**Compact busway straight section, 1250 A**

**Who needs it and why**
- Contractors who link transformers, switchboards and risers. They want a rigid straight length that two people can lift and join.

**Electrical targets**
- Three phases, neutral and earth; 690 V, 50 Hz, 8 kV impulse.
- 1250 A at 40 °C ambient, with a hot-spot rise of at most 55 K.
- Fault: 50 kA for 1 s, 105 kA peak. Earth fault: 30 kA for 1 s through the earth blade alone.

**Use**
- Indoors, lying flat or as a riser. No air may pass through the body from floor to floor.
- IP54 once joined and covered.
- Heavy mechanical load of IEC 61439-6: 1450 N on a 2 m span.
- Bare ends can be cleaned on site with hand tools.
- A reversed section must not join.
- At most 32 kg.

**Fits our existing parts (mm)**
- Housing 125 wide, 188 high, 800 long; blades 1004 from tip to tip.
- The joint pack clamps blades without holes: live 4 x 120, earth 2 x 120, bare for at least 48. Their centres from the housing's middle plane are earth -26, then live -14, -1.5, 11 and 23.5 (neutral).
- The section closes the joint's sides with earthed guards, 104 past the housing. Inner faces are at -27 and 34.5, outer faces 66.5 apart.
- The pack's neutral side has a slot for a 6 mm key, 12 from the guard's free edge.
- Joint covers: M6 screws, two above and two below at each end, 100 apart, 17.5 in from the housing's end.
- Hangers: M10, on 674 x 100 centres.

**Volume and cost**
- 3,000 a year.
- Factory cost at most 450 dollars, materials included.

**Our shop**
- We do sheet metal, welding, machining, busbar work, painting, plating and assembly. Regular suppliers provide mouldings, castings, rubber, profiles, laminates, resins, forgings and standard hardware.

**Design reasoning**

Sizes are in mm. x runs along the section, y across it from the middle plane (earth side negative), z up.

**The fault sizes the body**

1. **Load case.** Facing conductors 120 high at 105 kA push apart with µ0·I²/2h = 58 N/mm. Finite height and spacing take off about a sixth, which leaves an estimated 48 N/mm: 38 kN over the 800 housing, or 0.4 MPa outward on each side. The 1450 N load is mild. At mid-span of 2 m it gives 725 N·m, and the upper and lower profiles alone would carry that at about 11 MPa.

2. **Bars face to face, not spaced in air.** The pack's 12.5 pitch could run straight through the housing. The wider spacing eases the force to about 40 N/mm, but a 4 x 120 bar at 250 MPa then needs a support about every 155, with no margin. The air between the bars would also make a riser a chimney. So I stack the bars at a pitch of 5 and fan them out only at the ends.

3. **Copper, not aluminium.** The pack fixes 480 mm² a phase, so the density is 2.6 A/mm². The loss is 3 x 1250² x 45 µΩ/m (at 84 °C) x 1.004 m, about 210 W. I estimate a hot-spot rise of 44 K. Aluminium has 1.6 times the resistance and would reach about 70 K, past the limit of 55.

4. **Two films on every path inside the housing.** Each live bar has a 0.5 sleeve of half-lapped polyester shrink tape, which follows the bends. A 0.5 liner of polyimide tape wraps all four. That puts 1.0 of solid film between phases and 1.0 to earth.

**A housing that closes round fanned bars**

5. **Four profiles.** The fanned ends span 52.5 and the stack only 23, so the bars cannot be threaded through a close-fitting tube. Two C-shaped webs back the stack, and two H-shaped channels tie them above and below. Both webs share one extrusion die and both channels another, which serves the cost target.

6. **Aluminium 6063-T6.** The housing weighs 5.8 kg. The same sections in steel would weigh 17 kg and take the whole to about 40 kg, against 32 allowed. The aluminium, 2700 mm² in section, also helps to carry earth current.

7. **Flush rivets.** Each seam has six 6 mm rivets, 150 apart. Each takes 48 x 150 / 2 = 3.6 kN, or 127 MPa in shear, and bears on the 3.5 channel floor with 235 MPa, half the countersink's depth taken off. The end blocks stand on the outermost rivets, so these heads must be flush.

8. **Bonded, not clamped.** A web may bow by 0.6. In a dry stack that is an air gap, and at 1100 W/m² it costs about 25 K. I fill 1 mm on each side with elastic resin at 0.6 W/m K, which costs 2 K: silicone against the earth bar, polyurethane on the far side. Nothing then depends on preload.

9. **Webs 4 thick.** With hinged feet, the worst case, the bending at mid height is 24 x 64.5 - 0.4 x 60²/2 = 828 N·mm per mm. Web, earth bar and L3 share it by stiffness. The web takes 35%, about 110 MPa against a yield of 170; L3 sees about 180 against 250.

**Earth, and the open ends**

10. **Earth bar bolted to its web.** The bar is 2 x 120. Where a stud hole crosses it, 228 mm² remain; 30 kA for 1 s needs 30,000/143 = 210 from a cool start, but about 280 from the 80 °C that I expect beside the live bars, if it may reach only 160 °C. So what touches the bar stands 250 °C: from 95 °C to that limit the factor is 226 x √ln(484.5/329.5) = 140, which asks for 30,000/140 = 214. Four M6 studs pull embossed seats onto spot faces in the web. The heads lie sunk in the seats, 0.5 clear of the liner.

11. **Air at the bare ends.** 8 kV calls for 8 of air. There is 8.5 between live bars, 9 from L3 to the earth bar and 9 from the neutral to its guard.

12. **Removable guards.** Two L-shaped steel plates at each end are held by two screws each to cast blocks in the channels. Taking one off opens that side of the bar ends for cleaning. The blocks' pads stand 2 past the housing and limit the squeeze of a 3 mm foam gasket.

13. **No wrong way round.** The fan is off centre, and a 6 mm key stands 7.5 out of each neutral-side plate. A dowel between the flanges admits each plate on its own side only; in the wrong place it stops 2.5 short.

**How the pieces are made**

- Channels and webs: extruded, sawn, milled, drilled and powder coated, with contact faces masked. All rivet holes are finished before assembly.
- Live bars: drawn bar with round edges that spare the film, offset (L2 stays straight) and tinned. Earth bar: slit strip, punched, embossed, bent and tinned.
- End blocks: die-cast, since 12,000 a year repay a die; then milled and tapped.
- Plates: stamped, then bent on the brake. 12,000 bends a year are too few for a bending station.
- Gaskets: cut on a steel-rule die.
- Edge strips: GPO-3 laminate, 3 x 22, sawn.
- Beddings and seals: applied as pastes, which need no moulds.

**Bought**

- Solid rivets, clinch studs, nuts, M6 x 16 cap screws, conical washers and dowels.

**Order of assembly**

1. Insulate the live bars, stack them, fill the edge grooves with epoxy and wind the liner.
2. Clinch the studs into the earth bar and the keys into the side plates.
3. Spread the near bedding on the earth web, bolt down the earth bar and measure the bond while the stud heads are still open.
4. Lay in the stack with a comb gauge on its tips. Add the far bedding and web.
5. On each edge lay the strip and sealants, then rivet on the channel.
6. Screw in the blocks, set by the gauge, and press in the dowels.
7. Stretch on the gaskets, fit the plates, add the rating plate and test.

**Check against the brief**

- Housing 125 x 188 x 800, blades 1004, guards 104 past the housing: met.
- Pack, cover and hanger positions: met. Blades stand at -26, -14, -1.5, 11 and 23.5, guards' inner faces at -27 and 34.5, keys 12 from the free edge; cover screws are 100 apart and 17.5 in, hangers on 674 x 100. Live blades are bare for 50, against 48. The guards are earthed through bare seats and screws; this bond is to be measured.
- Mass: met. The pieces add up to about 29 kg, against 32 allowed.
- Rise of 55 K: estimated at 44, to be tested.
- 8 kV: to be tested. Scatter of plate and tips can cut the neutral's 9 of air to 8.1, and the live bars start with only 8.5 between them. Both are thin margins: before release the tips' pitch needs a tolerance that leaves 8 between neighbours.
- 105 kA peak: to be tested. A web alone would see 310 MPa and yield; the design relies on the bars sharing the bending. How much the soft beddings pass on has to be worked out first.
- 50 kA for 1 s: 104 A/mm² adds about 78 K, from 95 to 173 °C, to be tested once the tape's maker has given its short-time limit.
- Earth fault: to be tested, from a start at 95 °C. By section there are 228 against 210 mm², but the factor of 143 assumes a cool start, and this bar lies beside warm ones. From 80 °C to the same limit of 160 the factor is 226 x √ln(394.5/314.5) = 108, which asks for 30,000/108 = 278 mm². The pack fixes the blade at 2 x 120, and 228 mm² ends near 207 °C. From 95 °C, the hottest that the brief allows (40 + 55), the same formula gives 228 °C. The materials that touch the bar stand 250 °C, which leaves 22 K. After the test, L3's sleeve behind the liner is to be checked for damage, and the earth bar's bolted bond measured again, since tin melts at 232 °C. If either fails, that sleeve must become polyimide too, or the seats be silver-plated.
- 1450 N: met in the housing, at about 11 MPa in overall bending against a yield of 170. A 2 m span also holds at least one joint, which is to be tested.
- No air passage: met, sealant plugs 15 long close the stack's edges at both mouths, and the beddings its sides. IP54 is to be tested.
- Cleaning with hand tools: met, two screws free each plate, and a flat pad passes the 8.5 gaps.
- Reversed section: met by the fan and the key, which stands 7.5 out and meets the pack's side without a slot.
- Cost: not costed, so the limit of 450 dollars stays open until parts and hours are priced. Shared dies, one casting for all four blocks, rivets and brake-bent plates serve it; the polyimide and the silicones work against it.

Two trade-offs remain. The live bars have no positive stop along x; on end, 19 kg on 0.19 m² of bedding is only 0.001 MPa. The riveted and bonded body cannot be repaired and is replaced whole.

**A hot earth bar and its neighbours**

At 228 °C the earth bar would spoil a polyester liner and a polyurethane bedding, and with them the insulation between L3 and earth. So all that touches this bar stands 250 °C until it has cooled. The liner is polyimide tape with silicone adhesive. The near bedding, the skin between liner and earth bar, the mouth seals and the foam gaskets are silicone.

L3's sleeve stays polyester. It lies behind the liner, about midway between the hot bar and L3. If the fault is on L3, the same 30 kA flows there at 63 A/mm² and adds about 26 K, which takes L3 from 95 to 121 °C. The sleeve's outer face then sees some (228 + 121) / 2 = 175 °C, and only for seconds.

design.py (build123d, millimetres) builds the pieces and their assembly, and ends with product, the parts list, where each made piece names the folder of its shop programs. Its other words: bodies: what moves as one, the first standing still; joins: how the copies of a body hold; joints: a tree, each at 0 in the pose drawn; after: joints that move first; flexible: thin and springy; order: each copy with the way it comes from, and how far; show: about six seconds of the product at work; set: formed after fitting; comes_out: pulls right out; in_place: wound, tied or threaded where it sits; yearly: how many are made in a year; spec: the ratings, loads, sizes and flows of such a product; tools: tool points with their payload; tolerances: datums, sizes and fits that matter, by piece.

FILE: design.py
"""Compact (sandwich) busway, straight feeder section: 1250 A, 690 V, three phases, neutral and earth."""
from build123d import *


# Housing. x runs along the section, y across the bars, z up.
LENGTH, WIDTH, HEIGHT = 800, 125, 188
END, MID = LENGTH / 2, HEIGHT / 2
LIP_H, LIP_T, LIP_R = 37, 3, 0.6
WEB_H, WEB_ROOT_R, FOOT_T = 129, 2, 4.5
TOE_Y, TOE_R = 39, 1.5  # the outer edges of the webs' feet
WEB_T, FLOOR_T = 4, 3.5  # sized for the short-circuit force
SEAT = MID - WEB_H / 2  # the face on which the webs stand
TROUGH = SEAT - FLOOR_T  # from the lips' edge down to the channel's floor
DIE_R = 0.4  # smallest corner of the extrusions
HANGER_D, HANGER_X = 11, END - 63  # ISO 273 clearance for M10 cap screws on ISO 7092 washers, which fit between toe and lip

# Seams. Their holes are finished in the loose pieces, and set the webs a fixed distance apart. The stack is bonded between the webs,
# in two beddings of elastic resin that take up the scatter of its thickness and of the webs' form: nothing depends on a preload.
BEDDING_T = 1  # each can lose or gain 0.6 by its web's form, 0.25 by bars and film, and 0.1 by the rivets' holes
RIVET_D, RIVET_L, RIVET_HOLE, RIVET_HEAD, RIVET_TAIL = 6, 9, 6.2, 10, 8.6  # countersunk flush at both ends and painted over
RIVET_Y, RIVET_PITCH, RIVETS = 27, 150, 6  # in each of the four seams
RIVET_XS = [(k - (RIVETS - 1) / 2) * RIVET_PITCH for k in range(RIVETS)]
GROOVE_LAND, GROOVE_W, GROOVE_DEPTH = 2, 4, 1  # for sealant in each sole, inside the rivets

# End plates: an earth plate on the near side, against the earth bar, and a side plate on the neutral's side
REACH = 102  # from the flange
PLATE_T, PLATE_CORNER_R = 2.5, 10
PLATE_BEND_R = 1.5 * PLATE_T  # the usual radius for S355
PLATE_LEAD_IN = 1  # on both faces of the leading edge
TAB_Y, TAB_R = 0.5, 1.5
SLOT_W, SLOT_L = 6.4, 8  # close on M6 across the bars, and long for the housing's scatter in height
TAB_H, NOTCH_PLAY, NOTCH_R = 30.5, 1, 2  # the flanges' notches clear the stack wherever the screws sit in their slots
# Phase key, a flush-head stud on the side plate's outer face: only the joint pack's pressure plate on the neutral's side has a slot for it
KEY_D, KEY_L, KEY_X = 6, 10, REACH - 12
# Coding: an ISO 2338 pin stands between the flanges, in the upper block at the right and in the lower one at the left. Each plate is
# notched for it in one tab only; on the wrong side its plain tab meets the pin, and its slot stops 2.5 short of the screw's port.
CODE_D, CODE_L, CODE_HOLE, CODE_MOUTH, CODE_Z = 6, 14, 5.98, 6.6, 11  # pressed into a reamed hole
CODE_BOSS_W, CODE_BOSS_L = 11, 7
CODE_NOTCH_W, CODE_NOTCH_H, CODE_NOTCH_R = 7, 8.5, PLATE_T / 2  # over the pair

# Bars and their insulation
BAR_H = 120
BAR_T, BAR_R = 4, 1
PE_T = 2  # earth bar of half section, from slit and deburred strip: its edges lie beyond the liner's flat
FILM_T = 0.5  # four layers of half-lapped polyester shrink tape with their adhesive, class B
LINER_T, LINER_PAST = 0.5, 7  # the liner runs on through the gaskets and the plates' flanges
TAPE_T, TAPE_W = 0.25, 15
TIP = END + 102  # the plates stand past the bars and take the knocks
BARE = 50
LEAD_IN = 0.25  # chamfer of the tips, as a share of their thickness
FAN_START, FAN_END = END + 12, END + 33
FAN_R = 2.5  # centre line of the bends, in thicknesses: gentle, for the tape
TIP_PITCH = 12.5
EARTH_GAP = 9  # air from the outer live ends to earthed metal: 8 for 8 kV (IEC 61439-1), and 1 for scatter
LIVE = ["L3", "L2", "L1", "N"]  # from the earth bar outward
STACK_PITCH, SLEEVE_H, SLEEVE_R = BAR_T + 2 * FILM_T, BAR_H + 2 * FILM_T, BAR_R + FILM_T
PACK_T, PACK_Y = len(LIVE) * STACK_PITCH, PE_T / 2
STACK_H = SLEEVE_H + 2 * LINER_T
STACK_Y = (PE_T + PACK_T) / 2 + LINER_T  # the faces of the stack, with its earth bar
WEB_Y, BEDDING_H = STACK_Y + BEDDING_T, BAR_H - 2 * BAR_R
FOOT_W, NOTCH_Y = TOE_Y - WEB_Y, STACK_Y + NOTCH_PLAY

# Thickness of each bar, its place in the stack and at its ends, and how far these are set over; L2 runs straight
THICK = {"PE": PE_T} | dict.fromkeys(LIVE, BAR_T)
BAR_Y = {"PE": PE_T / 2 - STACK_Y} | {pole: PACK_Y - PACK_T / 2 + (k + 0.5) * STACK_PITCH for k, pole in enumerate(LIVE)}
TIP_Y = {pole: BAR_Y["L2"] + (k - LIVE.index("L2")) * TIP_PITCH for k, pole in enumerate(LIVE)}
TIP_Y["PE"] = TIP_Y["L3"] - EARTH_GAP - (BAR_T + PE_T) / 2
OFFSET = {pole: TIP_Y[pole] - y for pole, y in BAR_Y.items()}

# From the section's middle to the plates' inner faces
EARTH_Y = PE_T / 2 - TIP_Y["PE"]  # the earth bar's ends lie on it
SIDE_Y = TIP_Y["N"] + BAR_T / 2 + EARTH_GAP

# Earth bond: heavy-head studs, clinched in embossed seats of the earth bar, bolt these to spot faces in the near web, under the upper channel.
# The heads lie sunk in the seats, clear of the liner. The studs stand together between the two middle rivets, so that copper and aluminium
# grow toward the ends in the elastic bedding, and the riveting yoke passes the nuts.
STUD_L, STUD_Z, STUD_PITCH, STUDS = 15, 42, 35, 4
STUD_HEAD_D, STUD_HEAD_H = 11.3, 1.5
STUD_XS = [(k - (STUDS - 1) / 2) * STUD_PITCH for k in range(STUDS)]
EMBOSS_D, EMBOSS_H = 16, 2  # the flat top; its wall falls at 45 degrees
SPOT_D, SPOT_DEPTH = EMBOSS_D + 2 * EMBOSS_H, EMBOSS_H - BEDDING_T

# End blocks
BLOCK_PLAY = 1.5  # between the lips
BLOCK_L, BLOCK_W, BLOCK_H = 35, WIDTH - 2 * LIP_T - BLOCK_PLAY, 24
BLOCK_X = END - BLOCK_L / 2
BLOCK_WALL, BLOCK_R, POCKET_R, FLOOR_R = 2.5, 1.5, 2, 0.8
DRAFT_OUT, DRAFT_IN, DRAFT_TRAY = 1, 2, 4
PAD_T = 2  # the end plates' seats stand past the housing's end, and stop the gasket's squeeze
PAD_W, PAD_H = 56, 20  # over the pair
PAD_X, FLANGE_X = BLOCK_L / 2 + PAD_T, END + PAD_T
BED_W, BED_LUG_W = 14, 20  # the gasket's bed between the pads; it runs up a lug to the plates' edge
PAD_STOCK = 0.7  # milled off pads and bed
BOSS_Y, BOSS_D = 50, 13  # tapped ISO M6 through: the joint cover's screws go in from outside
RIB_Y, RIB_T, TRAY_DEPTH = 19, 2, 6
POCKET_L, TRAY_W = BLOCK_L - 2 * BLOCK_WALL, 2 * RIB_Y - RIB_T
PORT_Y, PORT_Z, PORT_BORE = 14, BLOCK_H / 2, 7.5  # lengthwise screw ports under the tray
PORT_D, PORT_THREAD = 11, 19  # their bosses, and their thread from the pad
PLATE_HOLE_Z, CODE_NOTCH_Z = MID - TROUGH + PORT_Z, MID - TROUGH + CODE_Z

# ISO 4762 M6 x 16 screws and ISO 4032 nuts on DIN 6796 conical washers
SCREW_D, SCREW_L, SCREW_PITCH, SCREW_CLEAR, THREAD_MOUTH = 6, 16, 1, 6.6, 7.5
HEAD_D, HEAD_H, HEAD_KEY, KEY_DEPTH, SCREW_CHAMFER = 10, 6, 5, 3.3, 0.6
NUT_AF, NUT_H = 10, 5.2
WASHER_BORE, WASHER_D, WASHER_T = 6.4, 14, 1.5

# Mouth gaskets, drawn at their free thickness. Each is one ring round the stack, with a tail behind the slit between the flanges
# above and below: with the joint covers' gaskets on the plates' edges and the tails' ends, the seal has no break.
GASKET_T, GASKET_R, WINDOW_R = 3, 1, 0.5  # squeezed by a third; foam, so that the flanges don't bow
GASKET_W, GASKET_H = 42, WEB_H + 2 * FLOOR_T - 1  # on the ends of the feet, seam seals and floors
TAIL_W = 13  # it backs the coding notches too

# Between the stack's edges and the channels
PLUG_L = 15  # length of the sealant in each mouth
STRIP_L, STRIP_W, STRIP_T = LENGTH - 2 * PLUG_L, 22, 3  # it leaves 0.5 over it for the scatter of webs and stack

LABEL_L, LABEL_H, LABEL_T, LABEL_R = 100, 50, 0.5, 3  # rating plate on the far web


def round_corners(sketch, radii):
    """Fillets the corner of a sketch that lies nearest to each point."""
    for point, radius in radii.items():
        fillet(sketch.vertices().sort_by_distance(point)[0], radius)


def channel_section():
    with BuildSketch(mode=Mode.PRIVATE) as section:
        with Locations((0, TROUGH)):
            Rectangle(WIDTH / 2, FLOOR_T, align=Align.MIN)
        with Locations((WIDTH / 2 - LIP_T, 0)):
            Rectangle(LIP_T, LIP_H, align=Align.MIN)
        fillet(section.vertices().filter_by(lambda v: v.X > 0), LIP_R)
        mirror(about=Plane.YZ)
    return section.sketch


def make_channel():
    """H-section that closes the housing above and below; z = 0 is the lips' outer edge."""
    with BuildPart() as channel:
        extrude(Plane.YZ * channel_section(), END, both=True)
        with GridLocations(2 * HANGER_X, 2 * BOSS_Y, 2, 2):
            Hole(HANGER_D / 2)
        with GridLocations(2 * BLOCK_X, 2 * BOSS_Y, 2, 2):
            Hole(SCREW_CLEAR / 2)
        with Locations(Location((0, 0, TROUGH), (180, 0, 0))), GridLocations(RIVET_PITCH, 2 * RIVET_Y, RIVETS, 2):
            CounterSinkHole(RIVET_HOLE / 2, RIVET_HEAD / 2, counter_sink_angle=90)
    return channel.part


def web_section():
    sole = WEB_H / 2
    root, shoulder, toe = (WEB_T, sole - FOOT_T), (FOOT_W, sole - FOOT_T), (FOOT_W, sole)
    with BuildSketch(mode=Mode.PRIVATE) as section:
        Polygon((0, 0), (WEB_T, 0), root, shoulder, toe, (0, sole), align=None)
        with Locations((GROOVE_LAND, sole)):
            Rectangle(GROOVE_W, GROOVE_DEPTH, align=(Align.MIN, Align.MAX), mode=Mode.SUBTRACT)
        fillet(section.vertices().filter_by(lambda v: v.Y > sole - FOOT_T / 2), DIE_R)
        round_corners(section, {root: WEB_ROOT_R, shoulder: TOE_R})
        mirror(about=Plane.XZ)
    return section.sketch


def make_web():
    """C-section that backs the stack; y = 0 is its inner face."""
    feet = [Location((0, RIVET_Y - WEB_Y, side * (WEB_H / 2 - FOOT_T)), (90 + 90 * side, 0, 0)) for side in (-1, 1)]
    with BuildPart() as web:
        extrude(Plane.YZ * web_section(), END, both=True)
        with Locations(feet), GridLocations(RIVET_PITCH, 0, RIVETS, 1):
            CounterSinkHole(RIVET_HOLE / 2, RIVET_TAIL / 2, FOOT_T, counter_sink_angle=90)
    return web.part


def make_earth_web():
    """The near web, to which the earth bar is bolted."""
    with BuildPart() as web:
        add(make_web())
        with Locations(Location((0, 0, STUD_Z), (90, 0, 0))), GridLocations(STUD_PITCH, 0, STUDS, 1):
            CounterBoreHole(SCREW_CLEAR / 2, SPOT_D / 2, SPOT_DEPTH, WEB_T)
    return web.part


def bar_path(pole, half):
    """A bar's centre line: straight through the housing, and set over at both ends."""
    y = OFFSET[pole]
    with BuildLine(mode=Mode.PRIVATE) as path:
        if y:
            FilletPolyline((-half, y), (-FAN_END, y), (-FAN_START, 0), (FAN_START, 0), (FAN_END, y), (half, y), radius=FAN_R * THICK[pole])
        else:
            Line((-half, 0), (half, 0))
    return path.wire()


def make_bar(pole):
    """Half-hard copper: the live bars' round edges spare the film, and chamfered tips enter the joint pack."""
    thick, y = THICK[pole], OFFSET[pole]
    with BuildPart() as bar:
        with BuildSketch(Plane.YZ.offset(-TIP)) as section, Locations((y, 0)):
            Rectangle(thick, BAR_H)
            if pole in LIVE:
                fillet(section.vertices(), BAR_R)
        sweep(path=bar_path(pole, TIP))
        with BuildSketch(Plane((0, y, 0))), GridLocations(2 * TIP, thick, 2, 2):
            RegularPolygon(LEAD_IN * thick, 4)  # 45 degree lead-ins on the broad faces
        extrude(amount=BAR_H, both=True, mode=Mode.SUBTRACT)
        if pole == "PE":
            for face, mode in ((-thick / 2, Mode.ADD), (thick / 2, Mode.SUBTRACT)):
                with Locations(Location((0, face, STUD_Z), (90, 0, 0))), GridLocations(STUD_PITCH, 0, STUDS, 1):
                    Cone(SPOT_D / 2, EMBOSS_D / 2, EMBOSS_H, align=(Align.CENTER, Align.CENTER, Align.MIN), mode=mode)
            with Locations(Location((0, 0, STUD_Z), (90, 0, 0))), GridLocations(STUD_PITCH, 0, STUDS, 1):
                Hole(SCREW_D / 2, thick + EMBOSS_H)
    return bar.part


def wrap_section(thick, high, edge, wall):
    """Section of a film wound round a core of that size."""
    with BuildSketch(mode=Mode.PRIVATE) as section:
        RectangleRounded(thick + 2 * wall, high + 2 * wall, edge + wall)
        RectangleRounded(thick, high, edge, mode=Mode.SUBTRACT)
    return section.sketch


def make_sleeve(pole):
    """Narrow polyester tape, lapped without a break from one contact end to the other and heat-shrunk, so that it hugs the bends."""
    start = Plane.YZ.offset(BARE - TIP) * Pos(OFFSET[pole], 0)
    with BuildPart() as sleeve:
        sweep(start * wrap_section(BAR_T, BAR_H, BAR_R, FILM_T), bar_path(pole, TIP - BARE))
    return sleeve.part


def make_end_tape():
    with BuildPart() as tape:
        extrude(Plane.YZ * wrap_section(STACK_PITCH, SLEEVE_H, SLEEVE_R, TAPE_T), TAPE_W / 2, both=True)
    return tape.part


def make_stack_liner():
    with BuildPart() as liner:
        extrude(Plane.YZ * wrap_section(PACK_T, SLEEVE_H, SLEEVE_R, LINER_T), END + LINER_PAST, both=True)
    return liner.part


def make_stack_filler():
    """Epoxy in the groove between two sleeves' round edges, so that no passage runs under the liner; z = 0 is the stack's middle."""
    with BuildPart() as filler:
        with BuildSketch(Plane.YZ):
            with Locations((0, SLEEVE_H / 2)):
                Rectangle(STACK_PITCH, SLEEVE_R, align=(Align.CENTER, Align.MAX))
            with GridLocations(STACK_PITCH, 0, 2, 1):
                RectangleRounded(STACK_PITCH, SLEEVE_H, SLEEVE_R, mode=Mode.SUBTRACT)
        extrude(amount=END + LINER_PAST, both=True)
    return filler.part


def make_bedding():
    """Mineral-filled elastic resin between the stack and a web: it holds the bars, and passes on their heat and their fault force."""
    with BuildPart() as bedding:
        with BuildSketch(Plane.XZ):
            Rectangle(LENGTH, BEDDING_H)
        extrude(amount=BEDDING_T / 2, both=True)
    return bedding.part


def make_earth_bedding():
    """The near bedding, with windows for the earth bar's seats."""
    with BuildPart() as bedding:
        add(make_bedding())
        with Locations(Location((0, 0, STUD_Z), (90, 0, 0))), GridLocations(STUD_PITCH, 0, STUDS, 1):
            Hole(SPOT_D / 2, BEDDING_T)
    return bedding.part


def make_edge_strip():
    """Glass laminate between an edge of the stack and a channel: it carries the stack's edge, and guards the film there."""
    with BuildPart() as strip:
        with BuildSketch():
            Rectangle(STRIP_L, STRIP_W)
        extrude(amount=STRIP_T)
    return strip.part


def make_mouth_seal():
    """Non-sag sealant, laid on the open edge of the stack before the channel goes on; z = 0 is the stack's middle."""
    with BuildPart() as plug:
        with BuildSketch(Plane.YZ):
            with Locations((0, WEB_H / 2)):
                Rectangle(2 * WEB_Y, (WEB_H - BAR_H) / 2 + BAR_R, align=(Align.CENTER, Align.MAX))
            with Locations((BAR_Y["PE"], 0)):
                Rectangle(PE_T, BAR_H, mode=Mode.SUBTRACT)
            with Locations((PACK_Y, 0)):
                RectangleRounded(PACK_T + 2 * LINER_T, STACK_H, SLEEVE_R + LINER_T, mode=Mode.SUBTRACT)
        extrude(amount=PLUG_L / 2, both=True)
    return plug.part


def block_hollow():
    """The room under the block's tray, round the two screw ports and the coding pin's boss."""
    roof = BLOCK_H - TRAY_DEPTH - BLOCK_WALL
    with BuildPart(mode=Mode.PRIVATE) as hollow:  # cored from the sole
        with BuildSketch() as plan:
            Rectangle(POCKET_L, TRAY_W)
            with Locations((BLOCK_L / 2, 0)):
                Rectangle(CODE_BOSS_L, CODE_BOSS_W, align=(Align.MAX, Align.CENTER), mode=Mode.SUBTRACT)
            fillet(plan.vertices(), POCKET_R)
        extrude(amount=BLOCK_H, taper=DRAFT_IN)
        with BuildSketch(Plane.YZ) as arch:
            Trapezoid(2 * PORT_Y - PORT_D, roof, 90 - DRAFT_IN, align=(Align.CENTER, Align.MIN))
            Rectangle(BLOCK_W, PORT_Z - PORT_D / 2, align=(Align.CENTER, Align.MIN))
            fillet(arch.vertices().group_by(Axis.Y)[1].sort_by(Axis.X)[1:3], PORT_D / 2)
            fillet(arch.vertices().group_by(Axis.Y)[-1], POCKET_R)
        extrude(amount=BLOCK_L, both=True, mode=Mode.INTERSECT)
        walls = hollow.faces().filter_by(lambda f: f.bounding_box().min.Z < FLOOR_R < f.center().Z)
        fillet([e for e in walls.edges() if e.bounding_box().min.Z > FLOOR_R], FLOOR_R)
    return hollow.part


def block_casting():
    """The end block without its holes; it stands on z = 0, with stock on its pads and bed."""
    top = Plane((0, 0, BLOCK_H), x_dir=(1, 0, 0), z_dir=(0, 0, -1))
    with BuildPart(mode=Mode.PRIVATE) as casting:
        with BuildSketch():
            RectangleRounded(BLOCK_L, BLOCK_W, BLOCK_R)
        extrude(amount=BLOCK_H, taper=DRAFT_OUT)
        with BuildSketch():
            Rectangle(PAD_X + PAD_STOCK, PAD_W, align=(Align.MIN, Align.CENTER))
        extrude(amount=PAD_H, taper=DRAFT_OUT)
        fillet(casting.edges(Select.NEW).filter_by(lambda e: e.center().Z > FLOOR_R), FLOOR_R)
        with BuildSketch(), Locations((POCKET_L / 2, 0)):
            Rectangle(BLOCK_WALL + PAD_STOCK, BED_LUG_W, align=(Align.MIN, Align.CENTER))
        extrude(amount=TROUGH, taper=DRAFT_OUT)
        with BuildSketch(), Locations((BLOCK_L / 2 + PAD_STOCK, 0)):
            RectangleRounded(BLOCK_L, BED_W - 2 * PAD_STOCK, FLOOR_R, align=(Align.MIN, Align.CENTER))
        extrude(amount=TROUGH, taper=-DRAFT_OUT, mode=Mode.SUBTRACT)
        with BuildSketch(top) as pockets:
            Rectangle(POCKET_L, BLOCK_W - 2 * BLOCK_WALL)
            Rectangle(POCKET_L, 2 * RIB_Y + RIB_T, mode=Mode.SUBTRACT)
            with GridLocations(0, 2 * BOSS_Y, 1, 2):
                Circle(BOSS_D / 2, mode=Mode.SUBTRACT)
            fillet(pockets.vertices().filter_by(lambda v: abs(abs(v.Y) - BOSS_Y) > POCKET_R), POCKET_R)
        extrude(amount=BLOCK_H - BLOCK_WALL, taper=DRAFT_IN, mode=Mode.SUBTRACT)
        fillet(casting.edges(Select.LAST).group_by(Axis.Z)[0], FLOOR_R)
        with BuildSketch(top):
            RectangleRounded(POCKET_L, TRAY_W, POCKET_R)
        extrude(amount=TRAY_DEPTH, taper=DRAFT_TRAY, mode=Mode.SUBTRACT)
        fillet(casting.edges(Select.LAST).group_by(Axis.Z)[0], FLOOR_R)
        add(block_hollow(), mode=Mode.SUBTRACT)
    return casting.part


def make_end_block():
    """Ribbed die casting; its pads are milled square and bright for the end plates, and the bed between them for the gasket."""
    with BuildPart() as block:
        add(block_casting())
        split(bisect_by=Plane.YZ.offset(PAD_X), keep=Keep.BOTTOM)
        with BuildSketch(), Locations((BLOCK_L / 2, 0)):
            Rectangle(BLOCK_L, BED_W, align=(Align.MIN, Align.CENTER))
        extrude(amount=TROUGH, mode=Mode.SUBTRACT)
        with BuildSketch(Plane.YZ.offset(-BLOCK_L / 2)), Locations((0, PORT_Z)), GridLocations(2 * PORT_Y, 0, 2, 1):
            Circle(PORT_BORE / 2)
        extrude(amount=BLOCK_L + PAD_T - PORT_THREAD, taper=DRAFT_IN, mode=Mode.SUBTRACT)
        with Locations(Location((PAD_X, 0, PORT_Z), (0, 90, 0))), GridLocations(0, 2 * PORT_Y, 1, 2):
            CounterSinkHole(SCREW_D / 2, THREAD_MOUTH / 2, counter_sink_angle=90)
        with Locations(Location((BLOCK_L / 2, 0, CODE_Z), (0, 90, 0))):
            CounterSinkHole(CODE_HOLE / 2, CODE_MOUTH / 2, 2 * CODE_BOSS_L, counter_sink_angle=90)
        with Locations((0, 0, BLOCK_H)), GridLocations(0, 2 * BOSS_Y, 1, 2):
            CounterSinkHole(SCREW_D / 2, THREAD_MOUTH / 2, counter_sink_angle=90)
    return block.part


def end_plate(inner, keyed):
    """L-shaped wall of the joint; its flange bears on x = 0, and y = 0 is the section's middle. The keyed one is notched above, the other below."""
    outer = inner + PLATE_T
    with BuildPart() as plate:
        with BuildSketch() as section:
            Polygon((0, TAB_Y), (PLATE_T, TAB_Y), (PLATE_T, inner), (REACH, inner), (REACH, outer), (0, outer), align=None)
            fillet(section.vertices().sort_by_distance((0, outer))[0], PLATE_BEND_R + PLATE_T)
            fillet(section.vertices().sort_by_distance((PLATE_T, inner))[0], PLATE_BEND_R)
        extrude(amount=MID, both=True)
        fillet(plate.edges().filter_by(Axis.Y).group_by(Axis.X)[-1], PLATE_CORNER_R)
        with BuildSketch(), Locations((REACH, inner), (REACH, outer)):
            RegularPolygon(PLATE_LEAD_IN, 4)
        extrude(amount=MID, both=True, mode=Mode.SUBTRACT)
        with BuildSketch(Plane.YZ):
            RectangleRounded(2 * NOTCH_Y, HEIGHT - 2 * TAB_H, NOTCH_R)
            with Locations((PORT_Y, 0)), GridLocations(0, 2 * PLATE_HOLE_Z, 1, 2):
                SlotOverall(SLOT_L, SLOT_W, rotation=90)
        extrude(amount=PLATE_T, mode=Mode.SUBTRACT)
        fillet(plate.edges().filter_by(Axis.X).group_by(Axis.Y)[0], TAB_R)
        with BuildSketch(Plane.YZ), Locations((0, CODE_NOTCH_Z if keyed else -CODE_NOTCH_Z)):
            RectangleRounded(CODE_NOTCH_W, CODE_NOTCH_H, CODE_NOTCH_R)
        extrude(amount=PLATE_T, mode=Mode.SUBTRACT)
        fillet(plate.edges(Select.LAST).filter_by(Axis.X).group_by(Axis.Y)[0], CODE_NOTCH_R)
        if keyed:
            with Locations(Location((KEY_X, inner, 0), (90, 0, 0))):
                Hole(KEY_D / 2)
    return plate.part


def make_earth_plate():
    """The joint pack clamps it to the earth bar."""
    return end_plate(EARTH_Y, keyed=False)


def make_side_plate():
    """It leaves room beside the neutral for the joint pack's splice plate and insulator."""
    return end_plate(SIDE_Y, keyed=True)


def gasket_outline():
    with BuildSketch(mode=Mode.PRIVATE) as outline:
        Rectangle(GASKET_W, GASKET_H)
        with GridLocations(2 * (WEB_Y + WEB_T) + FOOT_W, 0, 2, 1):
            Rectangle(FOOT_W, WEB_H - 2 * FOOT_T, mode=Mode.SUBTRACT)
        Rectangle(TAIL_W, HEIGHT)
        fillet(outline.vertices(), GASKET_R)
    return outline.sketch


def make_mouth_gasket():
    """Flat seal on the ends of webs, beddings, floors and mouth seals and on the blocks' beds; x = 0 lies on them."""
    with BuildPart() as gasket:
        with BuildSketch(Plane.YZ):
            add(gasket_outline())
            RectangleRounded(2 * STACK_Y, STACK_H, WINDOW_R, mode=Mode.SUBTRACT)
            with Locations((0, CODE_NOTCH_Z)):
                Circle(CODE_D / 2, mode=Mode.SUBTRACT)
        extrude(amount=GASKET_T)
    return gasket.part


def make_seam_seal():
    """Polyurethane in the groove of a sole; y = 0 is the web's inner face, z = 0 the floor."""
    web = Pos(0, WEB_H / 2) * web_section()
    with BuildPart() as seal:
        with BuildSketch(Plane.YZ):
            with Locations((GROOVE_LAND, 0)):
                Rectangle(GROOVE_W, GROOVE_DEPTH, align=Align.MIN)
            add(web, mode=Mode.SUBTRACT)
        extrude(amount=END, both=True)
    return seal.part


def make_rating_plate():
    with BuildPart() as label:
        with BuildSketch():
            RectangleRounded(LABEL_L, LABEL_H, LABEL_R)
        extrude(amount=LABEL_T)
    return label.part


def make_screw():
    with BuildPart() as screw:
        Cylinder(HEAD_D / 2, HEAD_H, align=(Align.CENTER, Align.CENTER, Align.MIN))
        Cylinder(SCREW_D / 2, SCREW_L, align=(Align.CENTER, Align.CENTER, Align.MAX))
        rims = screw.edges().filter_by(GeomType.CIRCLE).sort_by(Axis.Z)
        chamfer([rims[0], rims[-1]], SCREW_CHAMFER)
        with BuildSketch(Plane.XY.offset(HEAD_H)):
            RegularPolygon(HEAD_KEY / 2, 6, major_radius=False)
        extrude(amount=-KEY_DEPTH, mode=Mode.SUBTRACT)
    return screw.part


def make_rivet():
    """Drawn as set: the head lies flush in the trough at z = 0, and the tail fills the foot's countersink."""
    grip, shank, rim, tail = FLOOR_T + FOOT_T, RIVET_D / 2, RIVET_HEAD / 2, RIVET_TAIL / 2
    with BuildPart() as rivet:
        with BuildSketch(Plane.XZ):
            Polygon((0, -grip), (tail, -grip), (shank, tail - shank - grip), (shank, shank - rim), (rim, 0), (0, 0), align=None)
        revolve(axis=Axis.Z)
    return rivet.part


def make_earth_stud():
    """Its head bears on the sheet's face at z = 0; the ribs that it sinks into the sheet are left off"""
    with BuildPart() as stud:
        Cylinder(SCREW_D / 2, STUD_L, align=(Align.CENTER, Align.CENTER, Align.MIN))
        chamfer(stud.edges().group_by(Axis.Z)[-1], SCREW_CHAMFER)
        Cylinder(STUD_HEAD_D / 2, STUD_HEAD_H, align=(Align.CENTER, Align.CENTER, Align.MAX))
    return stud.part


def make_key_pin():
    """Its head sinks flush into the sheet's face at z = 0."""
    with BuildPart() as stud:
        Cylinder(KEY_D / 2, KEY_L, align=(Align.CENTER, Align.CENTER, Align.MIN))
        chamfer(stud.edges().group_by(Axis.Z)[-1], SCREW_CHAMFER)
    return stud.part


def make_coding_pin():
    with BuildPart() as pin:
        Cylinder(CODE_D / 2, CODE_L, align=(Align.CENTER, Align.CENTER, Align.MIN))
        chamfer(pin.edges().filter_by(GeomType.CIRCLE), SCREW_CHAMFER)
    return pin.part


def make_nut():
    with BuildPart() as nut:
        with BuildSketch():
            RegularPolygon(NUT_AF / 2, 6, major_radius=False)
            Circle(SCREW_D / 2, mode=Mode.SUBTRACT)
        extrude(amount=NUT_H)
    return nut.part


def make_conical_washer():
    """Drawn pressed flat, as under its screw."""
    with BuildPart() as washer:
        with BuildSketch():
            Circle(WASHER_D / 2)
            Circle(WASHER_BORE / 2, mode=Mode.SUBTRACT)
        extrude(amount=WASHER_T)
    return washer.part

# The housing looks the same after half a turn about x, y or z through its middle
AS_DRAWN, ABOUT_X, ABOUT_Y, ABOUT_Z = TURNS = [Location((0, 0, MID), turn) for turn in ((0, 0, 0), (180, 0, 0), (0, 180, 0), (0, 0, 180))]
BLOCK_SEATS = [turn * Location((BLOCK_X, side * BOSS_Y, WEB_H / 2), (180, 0, 0)) for turn in TURNS for side in (1, -1)]
PLATE_SEATS = [turn * Location((FLANGE_X + PLATE_T, PORT_Y, side * PLATE_HOLE_Z), (0, 90, 0)) for turn in TURNS for side in (1, -1)]
SEATS = BLOCK_SEATS + PLATE_SEATS
NUT_SEATS = [Location((x, -WEB_Y - WEB_T, MID + STUD_Z), (90, 0, 0)) for x in STUD_XS]
RIVET_SEATS = [turn * Pos(x, side * RIVET_Y, MID - TROUGH) for turn in (ABOUT_X, AS_DRAWN) for side in (-1, 1) for x in RIVET_XS]

if __name__ == "__main__":
    channel, block = make_channel(), make_end_block()
    earth_plate, side_plate = make_earth_plate(), make_side_plate()
    tape, filler, strip = make_end_tape(), make_stack_filler(), make_edge_strip()
    gasket, seal, plug = make_mouth_gasket(), make_seam_seal(), make_mouth_seal()
    screw, washer, rivet = make_screw(), make_conical_washer(), make_rivet()
    stud, nut, key, pin = make_earth_stud(), make_nut(), make_key_pin(), make_coding_pin()
    assembly = Compound(children=[
        AS_DRAWN * Pos(0, 0, -MID) * channel,  # Channel-1
        ABOUT_X * Pos(0, 0, -MID) * channel,  # Channel-2
        ABOUT_Z * Pos(0, WEB_Y, 0) * make_earth_web(),  # Earth web-1
        AS_DRAWN * Pos(0, WEB_Y, 0) * make_web(),  # Web-1
        Pos(0, BAR_Y["PE"], MID) * make_bar("PE"),  # Bar PE-1
        Pos(0, BAR_Y["L3"], MID) * make_bar("L3"),  # Bar L3-1
        Pos(0, BAR_Y["L2"], MID) * make_bar("L2"),  # Bar L2-1
        Pos(0, BAR_Y["L1"], MID) * make_bar("L1"),  # Bar L1-1
        Pos(0, BAR_Y["N"], MID) * make_bar("N"),  # Bar N-1
        Pos(0, BAR_Y["L3"], MID) * make_sleeve("L3"),  # Sleeve L3-1
        Pos(0, BAR_Y["L2"], MID) * make_sleeve("L2"),  # Sleeve L2-1
        Pos(0, BAR_Y["L1"], MID) * make_sleeve("L1"),  # Sleeve L1-1
        Pos(0, BAR_Y["N"], MID) * make_sleeve("N"),  # Sleeve N-1
        *[Pos(side * (TIP - BARE - TAPE_W / 2), TIP_Y[pole], MID) * tape for pole in LIVE for side in (-1, 1)],  # End tape
        *[turn * Pos(0, BAR_Y[pole] + STACK_PITCH / 2, 0) * filler for pole in LIVE[:-1] for turn in (AS_DRAWN, ABOUT_Y)],  # Stack filler
        Pos(0, PACK_Y, MID) * make_stack_liner(),  # Stack liner-1
        Pos(0, BEDDING_T / 2 - WEB_Y, MID) * make_earth_bedding(),  # Earth bedding-1
        Pos(0, WEB_Y - BEDDING_T / 2, MID) * make_bedding(),  # Bedding-1
        *[turn * Pos(0, 0, STACK_H / 2) * strip for turn in (AS_DRAWN, ABOUT_Y)],  # Edge strip
        *[turn * Pos(side * (END - PLUG_L / 2), 0, 0) * plug for turn in (AS_DRAWN, ABOUT_Y) for side in (-1, 1)],  # Mouth seal
        *[turn * Pos(0, WEB_Y, -WEB_H / 2) * seal for turn in TURNS],  # Seam seal
        *[seat * rivet for seat in RIVET_SEATS],  # Rivet
        *[turn * Pos(BLOCK_X, 0, MID - TROUGH) * block for turn in TURNS],  # End block
        *[turn * Location((END - CODE_BOSS_L, 0, CODE_NOTCH_Z), (0, 90, 0)) * pin for turn in (AS_DRAWN, ABOUT_Y)],  # Coding pin
        *[turn * Pos(END, 0, 0) * gasket for turn in (AS_DRAWN, ABOUT_Y)],  # Mouth gasket
        *[turn * Pos(FLANGE_X, 0, 0) * earth_plate for turn in (ABOUT_X, ABOUT_Z)],  # Earth plate
        *[turn * Pos(FLANGE_X, 0, 0) * side_plate for turn in (AS_DRAWN, ABOUT_Y)],  # Side plate
        *[turn * Location((FLANGE_X + KEY_X, SIDE_Y, 0), (-90, 0, 0)) * key for turn in (AS_DRAWN, ABOUT_Y)],  # Key pin
        *[seat * washer for seat in SEATS + NUT_SEATS],  # Conical washer
        *[seat * Pos(0, 0, WASHER_T) * screw for seat in SEATS],  # Screw
        *[seat * Pos(0, 0, SPOT_DEPTH - WEB_T - PE_T) * stud for seat in NUT_SEATS],  # Earth stud
        *[seat * Pos(0, 0, WASHER_T) * nut for seat in NUT_SEATS],  # Nut
        Location((0, WEB_Y + WEB_T, MID), (-90, 0, 0)) * make_rating_plate(),  # Rating plate-1
    ])


def copies(piece, numbers):
    return [f"{piece}-{n}" for n in numbers]


def screw_steps(numbers, way):
    return [{"put": copies(piece, numbers), "from": way, "travel": SCREW_L + 5} for piece in ("Conical washer", "Screw")]


def insulate(k, pole):
    return {"group": pole, "steps": [
        {"put": [f"Bar {pole}-1"]},
        {"put": [f"Sleeve {pole}-1"], "in_place": "wound"},
        {"put": copies("End tape", (2 * k + 1, 2 * k + 2)), "in_place": "wound"}]}


def close_edge(strip, plugs, seals, channel, way):
    """A press holds the webs' feet on its stops until both channels are riveted; the gauge centres the stack until the beddings have set."""
    return [{"put": [f"Edge strip-{strip}"], "from": way, "travel": 20},
            {"put": copies("Mouth seal", plugs), "in_place": "poured"},
            {"put": copies("Seam seal", seals), "in_place": "poured"},
            {"put": [f"Channel-{channel}"], "from": way, "travel": 60},
            {"put": copies("Rivet", range(2 * RIVETS * (channel - 1) + 1, 2 * RIVETS * channel + 1)), "from": way, "travel": 40}]


PAINT, FILM = "#c2c7c2 paint", "#e9e9e4 plastic"
UP, DOWN, NEAR, FAR, LEFT, RIGHT = [0, 0, 1], [0, 0, -1], [0, -1, 0], [0, 1, 0], [-1, 0, 0], [1, 0, 0]

# Nothing moves in service. With the run dead and the joint open, each end plate comes off once its two screws are out.
PLATES = {"far right": (FAR, RIGHT), "near right": (NEAR, RIGHT), "far left": (FAR, LEFT), "near left": (NEAR, LEFT)}
PLATE_COPIES = [["Side plate-1", "Key pin-1"], ["Earth plate-1"], ["Side plate-2", "Key pin-2"], ["Earth plate-2"]]
PLATE_SCREWS = {f"{place} screw {n}": (len(BLOCK_SEATS) + 2 * k + n, way) for k, (place, (_, way)) in enumerate(PLATES.items()) for n in (1, 2)}
UNSCREW, DRAW_OFF = 360 * SCREW_L / SCREW_PITCH, 120
EARTH_STUDS, EARTH_NUTS = (copies(piece, range(1, STUDS + 1)) for piece in ("Earth stud", "Nut"))

HEAVY_LOAD = 1450  # IEC 61439-6: the weight of a 2 m span and 90 kg
FAULT_FORCE = 38000  # at 105 kA peak: 4 bar outward on both sides at once, which the outer bars and the webs carry together

product = {
    "name": "Compact busway straight section",
    "yearly": 3000,
    "pieces": {
        "Channel": {"folder": "channel", "material": "aluminium 6063-T6", "finish": PAINT},
        "Web": {"folder": "web", "material": "aluminium 6063-T6", "finish": PAINT},
        "Earth web": {"folder": "earth_web", "material": "aluminium 6063-T6", "finish": PAINT},
        **{f"Bar {pole}": {"folder": f"bar_{pole.lower()}", "material": "copper ETP", "finish": "tin"} for pole in BAR_Y},  # drawn half-hard
        **{f"Sleeve {pole}": {"folder": f"sleeve_{pole.lower()}", "material": "insulation winding", "finish": FILM, "flexible": True} for pole in LIVE},
        "End tape": {"folder": "end_tape", "material": "insulation winding", "finish": FILM, "flexible": True},
        # What touches the earth bar stands 250 degrees C: an earth fault on a warm run takes the bar to 228
        "Stack liner": {"folder": "stack_liner", "material": "insulation winding", "finish": "#b5782f plastic", "flexible": True},  # polyimide, silicone adhesive
        "Stack filler": {"folder": "stack_filler", "material": "cast epoxy", "finish": "dark grey plastic"},
        "Bedding": {"folder": "bedding", "material": "cast polyurethane", "finish": "dark grey plastic"},  # elastic, filled to 0.6 W/m K, class B
        "Earth bedding": {"folder": "earth_bedding", "material": "silicone rubber", "finish": "dark grey rubber"},  # two-part, filled to 0.6 W/m K
        "Edge strip": {"folder": "edge_strip", "material": "GPO-3 laminate", "finish": "#a33a2e plastic"},
        "Mouth seal": {"folder": "mouth_seal", "material": "silicone rubber", "finish": "dark grey rubber"},  # a neutral-curing sealant that carries no load
        "Seam seal": {"folder": "seam_seal", "material": "cast polyurethane", "finish": "dark grey plastic"},  # an elastic sealant that carries no load
        "Mouth gasket": {"folder": "mouth_gasket", "material": "foam", "finish": "dark grey rubber"},  # closed-cell silicone
        "End block": {"folder": "end_block", "material": "aluminium A380", "finish": "aluminium"},
        "Earth plate": {"folder": "earth_plate", "material": "structural steel S355", "finish": "tin"},  # S355MC strip
        "Side plate": {"folder": "side_plate", "material": "structural steel S355", "finish": "tin"},  # S355MC strip
        "Rating plate": {"folder": "rating_plate", "material": "aluminium 5052-H32", "finish": "aluminium"},
        "Screw": {"bought": f"ISO4762 M{SCREW_D}x{SCREW_L}", "finish": "zinc steel"},
        "Rivet": {"bought": f"countersunk rivet {RIVET_D} x {RIVET_L}, solid, zinc-plated steel", "material": "cold-heading steel C10C", "finish": PAINT, "grams": 2.5,
                  "set": True},
        "Earth stud": {"bought": f"self-clinching stud M{SCREW_D} x {STUD_L}, heavy head {STUD_HEAD_D} x {STUD_HEAD_H}, class 9.8", "material": "bolt steel 23MnB4",
                       "finish": "zinc steel", "grams": 4,
                       "threads": [{"male": True, "d": SCREW_D, "pitch": SCREW_PITCH, "from": [0, 0, PE_T + SCREW_PITCH], "to": [0, 0, STUD_L]}]},
        "Nut": {"bought": f"ISO4032 M{SCREW_D}", "finish": "zinc steel"},
        "Key pin": {"bought": f"STUD M{KEY_D}x{KEY_L}", "finish": "zinc steel"},
        "Coding pin": {"bought": f"ISO2338 {CODE_D}x{CODE_L}", "finish": "stainless steel"},
        "Conical washer": {"bought": "conical washer M6, DIN 6796, 6.4 x 14 x 1.5", "material": "spring steel", "finish": "zinc steel", "grams": 1.4},
    },
    "bodies": {
        "section": [],
        **{f"{place} plate": names for place, names in zip(PLATES, PLATE_COPIES)},
        **{name: [f"Screw-{k}", f"Conical washer-{k}"] for name, (k, _) in PLATE_SCREWS.items()},  # the washers are loose on their screws
    },
    "joins": [
        *[[f"Rivet-{k * RIVETS + n}", web, "stake"] for k, web in enumerate(["Web-1", "Earth web-1", "Earth web-1", "Web-1"]) for n in range(1, RIVETS + 1)],
        *[[stud, "Bar PE-1", "press"] for stud in EARTH_STUDS],
        *[[f"Key pin-{n}", f"Side plate-{n}", "press"] for n in (1, 2)],
        ["Coding pin-1", "End block-1", "press"], ["Coding pin-2", "End block-3", "press"],
        *[[f"Sleeve {pole}-1", f"Bar {pole}-1", "glue"] for pole in LIVE],
        *[[f"End tape-{2 * k + n}", f"Sleeve {pole}-1", "glue"] for k, pole in enumerate(LIVE) for n in (1, 2)],
        *[["Stack liner-1", f"Sleeve {pole}-1", "glue"] for pole in LIVE],
        *[[f"Sleeve {pole}-1", f"Sleeve {neighbour}-1", "glue"] for pole, neighbour in zip(LIVE, LIVE[1:])],
        *[[f"Stack filler-{2 * k + n}", f"Sleeve {pole}-1", "glue"] for k, pair in enumerate(zip(LIVE, LIVE[1:])) for pole in pair for n in (1, 2)],
        *[[name, "Stack liner-1", "glue"] for name in copies("Edge strip", (1, 2))],
        *[[f"Mouth seal-{n}", other, "glue"] for n, k in enumerate((2, 2, 1, 1), 1) for other in (f"Channel-{k}", "Stack liner-1")],
        *[[f"Seam seal-{n}", f"Channel-{k}", "glue"] for n, k in enumerate((1, 2, 2, 1), 1)],
        *[[f"Seam seal-{n}", web, "glue"] for n, web in enumerate(["Web-1", "Earth web-1"] * 2, 1)],
        *[[gasket, other, "glue"] for gasket in copies("Mouth gasket", (1, 2)) for other in ("Web-1", "Earth web-1", "Channel-1", "Channel-2")],
        ["Stack liner-1", "Bar PE-1", "glue"],  # a skin of silicone drives out the air and carries the heat
        *[["Earth bedding-1", other, "glue"] for other in ("Bar PE-1", "Earth web-1")],
        *[["Bedding-1", other, "glue"] for other in ("Stack liner-1", "Web-1")],
        ["Rating plate-1", "Web-1", "glue"],
    ],
    "joints": [
        *[{"name": name, "type": "screw", "on": "section", "moves": name, "at": list(SEATS[k - 1].position), "axis": way,
           "pitch": SCREW_PITCH, "range": [0, UNSCREW], "comes_out": True} for name, (k, way) in PLATE_SCREWS.items()],
        # The plates have no guide: they are lifted off the gaskets and drawn aside by hand
        *[{"name": f"{place} plate", "type": "slide", "on": "section", "moves": f"{place} plate", "at": [end[0] * FLANGE_X, side[1] * PORT_Y, MID], "axis": side,
           "range": [0, DRAW_OFF], "comes_out": True, "after": {f"{place} screw {n}": UNSCREW for n in (1, 2)}} for place, (side, end) in PLATES.items()],
    ],
    "order": [
        *[insulate(k, pole) for k, pole in enumerate(LIVE)],
        {"group": "stack", "steps": [
            {"put": [f"@{LIVE[0]}"]},
            *[{"put": [f"@{pole}"], "from": FAR, "travel": 60} for pole in LIVE[1:]],
            *[{"put": copies("Stack filler", numbers), "in_place": "poured"} for numbers in ((1, 3, 5), (2, 4, 6))],
            {"put": ["Stack liner-1"], "in_place": "wound"}]},
        {"group": "earth bar", "steps": [{"put": ["Bar PE-1"]}, {"put": EARTH_STUDS, "from": FAR, "travel": STUD_L + 5}]},
        *[{"group": f"keyed plate {n}", "steps": [{"put": [f"Side plate-{n}"]}, {"put": [f"Key pin-{n}"], "from": NEAR, "travel": KEY_L + 5}]} for n in (1, 2)],
        {"put": ["Earth web-1"]},
        {"put": ["Earth bedding-1"], "in_place": "poured"},
        {"put": ["@earth bar"], "from": FAR, "travel": 80},
        # The earth nuts get 10 N m and the bond is measured while the studs' heads still lie open
        *[{"put": names, "from": NEAR, "travel": STUD_L} for names in (copies("Conical washer", range(len(SEATS) + 1, len(SEATS) + STUDS + 1)), EARTH_NUTS)],
        {"put": ["@stack"], "from": FAR, "travel": 80},  # a comb gauge sets the tips' length, height and pitch
        {"put": ["Bedding-1"], "in_place": "poured"},
        {"put": ["Web-1"], "from": FAR, "travel": 80},
        *close_edge(strip=1, plugs=(1, 2), seals=(2, 3), channel=2, way=UP),
        *close_edge(strip=2, plugs=(3, 4), seals=(1, 4), channel=1, way=DOWN),
        {"put": copies("End block", (1, 4)), "from": UP, "travel": 40},  # the gauge sets each block's ports to the tips, and its bed flush with the channel's end
        *screw_steps((1, 2, 7, 8), DOWN),
        {"put": copies("End block", (2, 3)), "from": DOWN, "travel": 40},
        *screw_steps((3, 4, 5, 6), UP),
        # The gauge fits the tips only one way up, and its bush leads each pin into the right block
        *[{"put": [f"Coding pin-{n}"], "from": way, "travel": CODE_L} for n, way in ((1, RIGHT), (2, LEFT))],
        {"put": copies("Mouth gasket", (1, 2)), "in_place": "opened"},
        {"put": ["@keyed plate 1", "@keyed plate 2"], "from": FAR, "travel": 70},
        {"put": copies("Earth plate", (1, 2)), "from": NEAR, "travel": 70},
        *screw_steps(range(9, 13), RIGHT),
        *screw_steps(range(13, 17), LEFT),
        {"put": ["Rating plate-1"], "from": FAR, "travel": 60},
    ],
    "show": [
        {"move": {f"{place} screw {n}": UNSCREW for place in PLATES for n in (1, 2)}, "seconds": 1.5},
        {"move": {f"{place} plate": DRAW_OFF for place in PLATES}, "seconds": 1.5},
        {"move": {f"{place} plate": 0 for place in PLATES}, "seconds": 1.5},
        {"move": {f"{place} screw {n}": 0 for place in PLATES for n in (1, 2)}, "seconds": 1.5},
    ],
    "tolerances": {
        "Channel": {"general": "ISO 2768-mK", "datums": [[0, 0, TROUGH], [END, 0, TROUGH + FLOOR_T / 2], [0, WIDTH / 2, LIP_H / 2]],
                    "features": [{"at": [i * BLOCK_X, j * BOSS_Y, TROUGH + FLOOR_T / 2], "position": 0.3} for i in (-1, 1) for j in (-1, 1)]
                    + [{"at": [x, side * RIVET_Y, SEAT - 1], "position": 0.15} for x in RIVET_XS for side in (-1, 1)]},
        # The rivets' holes are placed from the inner face at the feet; the wall between the feet may bow as far as any extrusion does
        **{piece: {"general": "ISO 2768-mK", "datums": [[0, 0, WEB_H / 2 - FOOT_T], [0, RIVET_Y - WEB_Y, WEB_H / 2], [END, WEB_T / 2, 0]],
                   "features": [{"at": [x, RIVET_Y - WEB_Y, side * (WEB_H / 2 - 1)], "position": 0.15} for x in RIVET_XS for side in (-1, 1)]
                   + [{"at": [0, WEB_T, 0], "place": 0.6}]}
           for piece in ("Web", "Earth web")},
        "End block": {"general": "ISO 2768-mK", "datums": [[0, 2 * RIB_Y, 0], [PAD_X, PAD_W / 2 - 4, PORT_Z], [0, BOSS_Y, PORT_Z]],
                      "features": [{"at": [x, side * y, PORT_Z], "d": SCREW_D, "position": 0.15}
                                   for x, y in ((0, BOSS_Y), (PAD_X / 2, PORT_Y)) for side in (-1, 1)]},
        # The air to earth loses 0.4 by a plate's leg, 0.2 by its slots and 0.3 by the gauged tips and blocks, and keeps 8.1
        **{piece: {"general": "ISO 2768-mK", "datums": [[0, PORT_Y + SLOT_W, 0], [PLATE_T / 2, PORT_Y + SLOT_W / 2, PLATE_HOLE_Z]],
                   "features": [{"at": [REACH - PLATE_CORNER_R, inner, MID / 2], "place": 0.4}]}
           for piece, inner in (("Earth plate", EARTH_Y), ("Side plate", SIDE_Y))},
    },
    # Circuits, without cables: L1, L2, L3 and N each run from tip to tip in one bar of 480 mm2, 690 V and 1250 A from the next section's joint pack.
    # The section has no fuse: the breaker that feeds the run protects it.
    # Earth: Bar PE (240 mm2, 228 at a stud; 30 kA for a second heat it from 95 to 228 degrees C) runs from pack to pack. Four studs with conical washers bolt its tinned seats to the earth web's
    # brushed and greased spot faces, at 9 kN each: 136 MPa under a head, against a yield of 250.
    # Rivets bond the webs to the channels (2700 mm2 in all), and screws these to blocks and plates, all on unpainted faces.
    # Insulation: 1 mm of film between phases and to earth. The bare ends have 8.5 of air between live bars, and 9 from L3 to PE and from N to the side plates.
    # Heat: through film, liner and beddings into the webs, and from the painted housing to the air; the hottest bar rises about 44 K.
    # Hold: the 19 kg stack is bonded to both webs over 0.19 m2; on end, its weight shears the beddings with 0.001 MPa.
    # Fault force: from the outer bars through the beddings, the webs' feet and the rivets (3.6 kN each) into the channels' floors, which tie the two sides.
    "spec": {
        "size": [2 * (FLANGE_X + REACH), WIDTH, HEIGHT],
        "grams": 28800,
        "volts": 690, "amps": 1250, "hz": 50, "ka": 50, "bil_kv": 8, "watts_lost": 210, "cooling": "AN",
        "ip": 54,  # once joined and covered
        "celsius": [-5, 95],  # cold and idle, to the hot-spot limit
        "swap": {"pull": DOWN, "grip": "Channel-1", "release": "joint pack bolts", "live": False, "tools": True},
        "loads": [
            {"on": "Channel-2", "newtons": HEAVY_LOAD, "way": DOWN, "at": [0, 0, HEIGHT - TROUGH]},
            # The fault force arises in the bars, spread over their whole faces, and the two sides balance each other
            *[{"on": name, "newtons": FAULT_FORCE, "way": way} for name, way in (("Earth web-1", NEAR), ("Web-1", FAR))],
        ],
        "mates": [
            *[[name, f"M{SCREW_D}"] for name in copies("End block", range(1, 5))],  # joint covers
            *[[name, f"holes {2 * BOSS_Y}"] for name in copies("Channel", (1, 2))],  # hangers
            *[[f"Bar {pole}-1", f"joint pack blade {THICK[pole]}x{BAR_H}"] for pole in THICK],
            *[[name, f"joint pack key {KEY_D}"] for name in copies("Key pin", (1, 2))],
        ],
    },
}
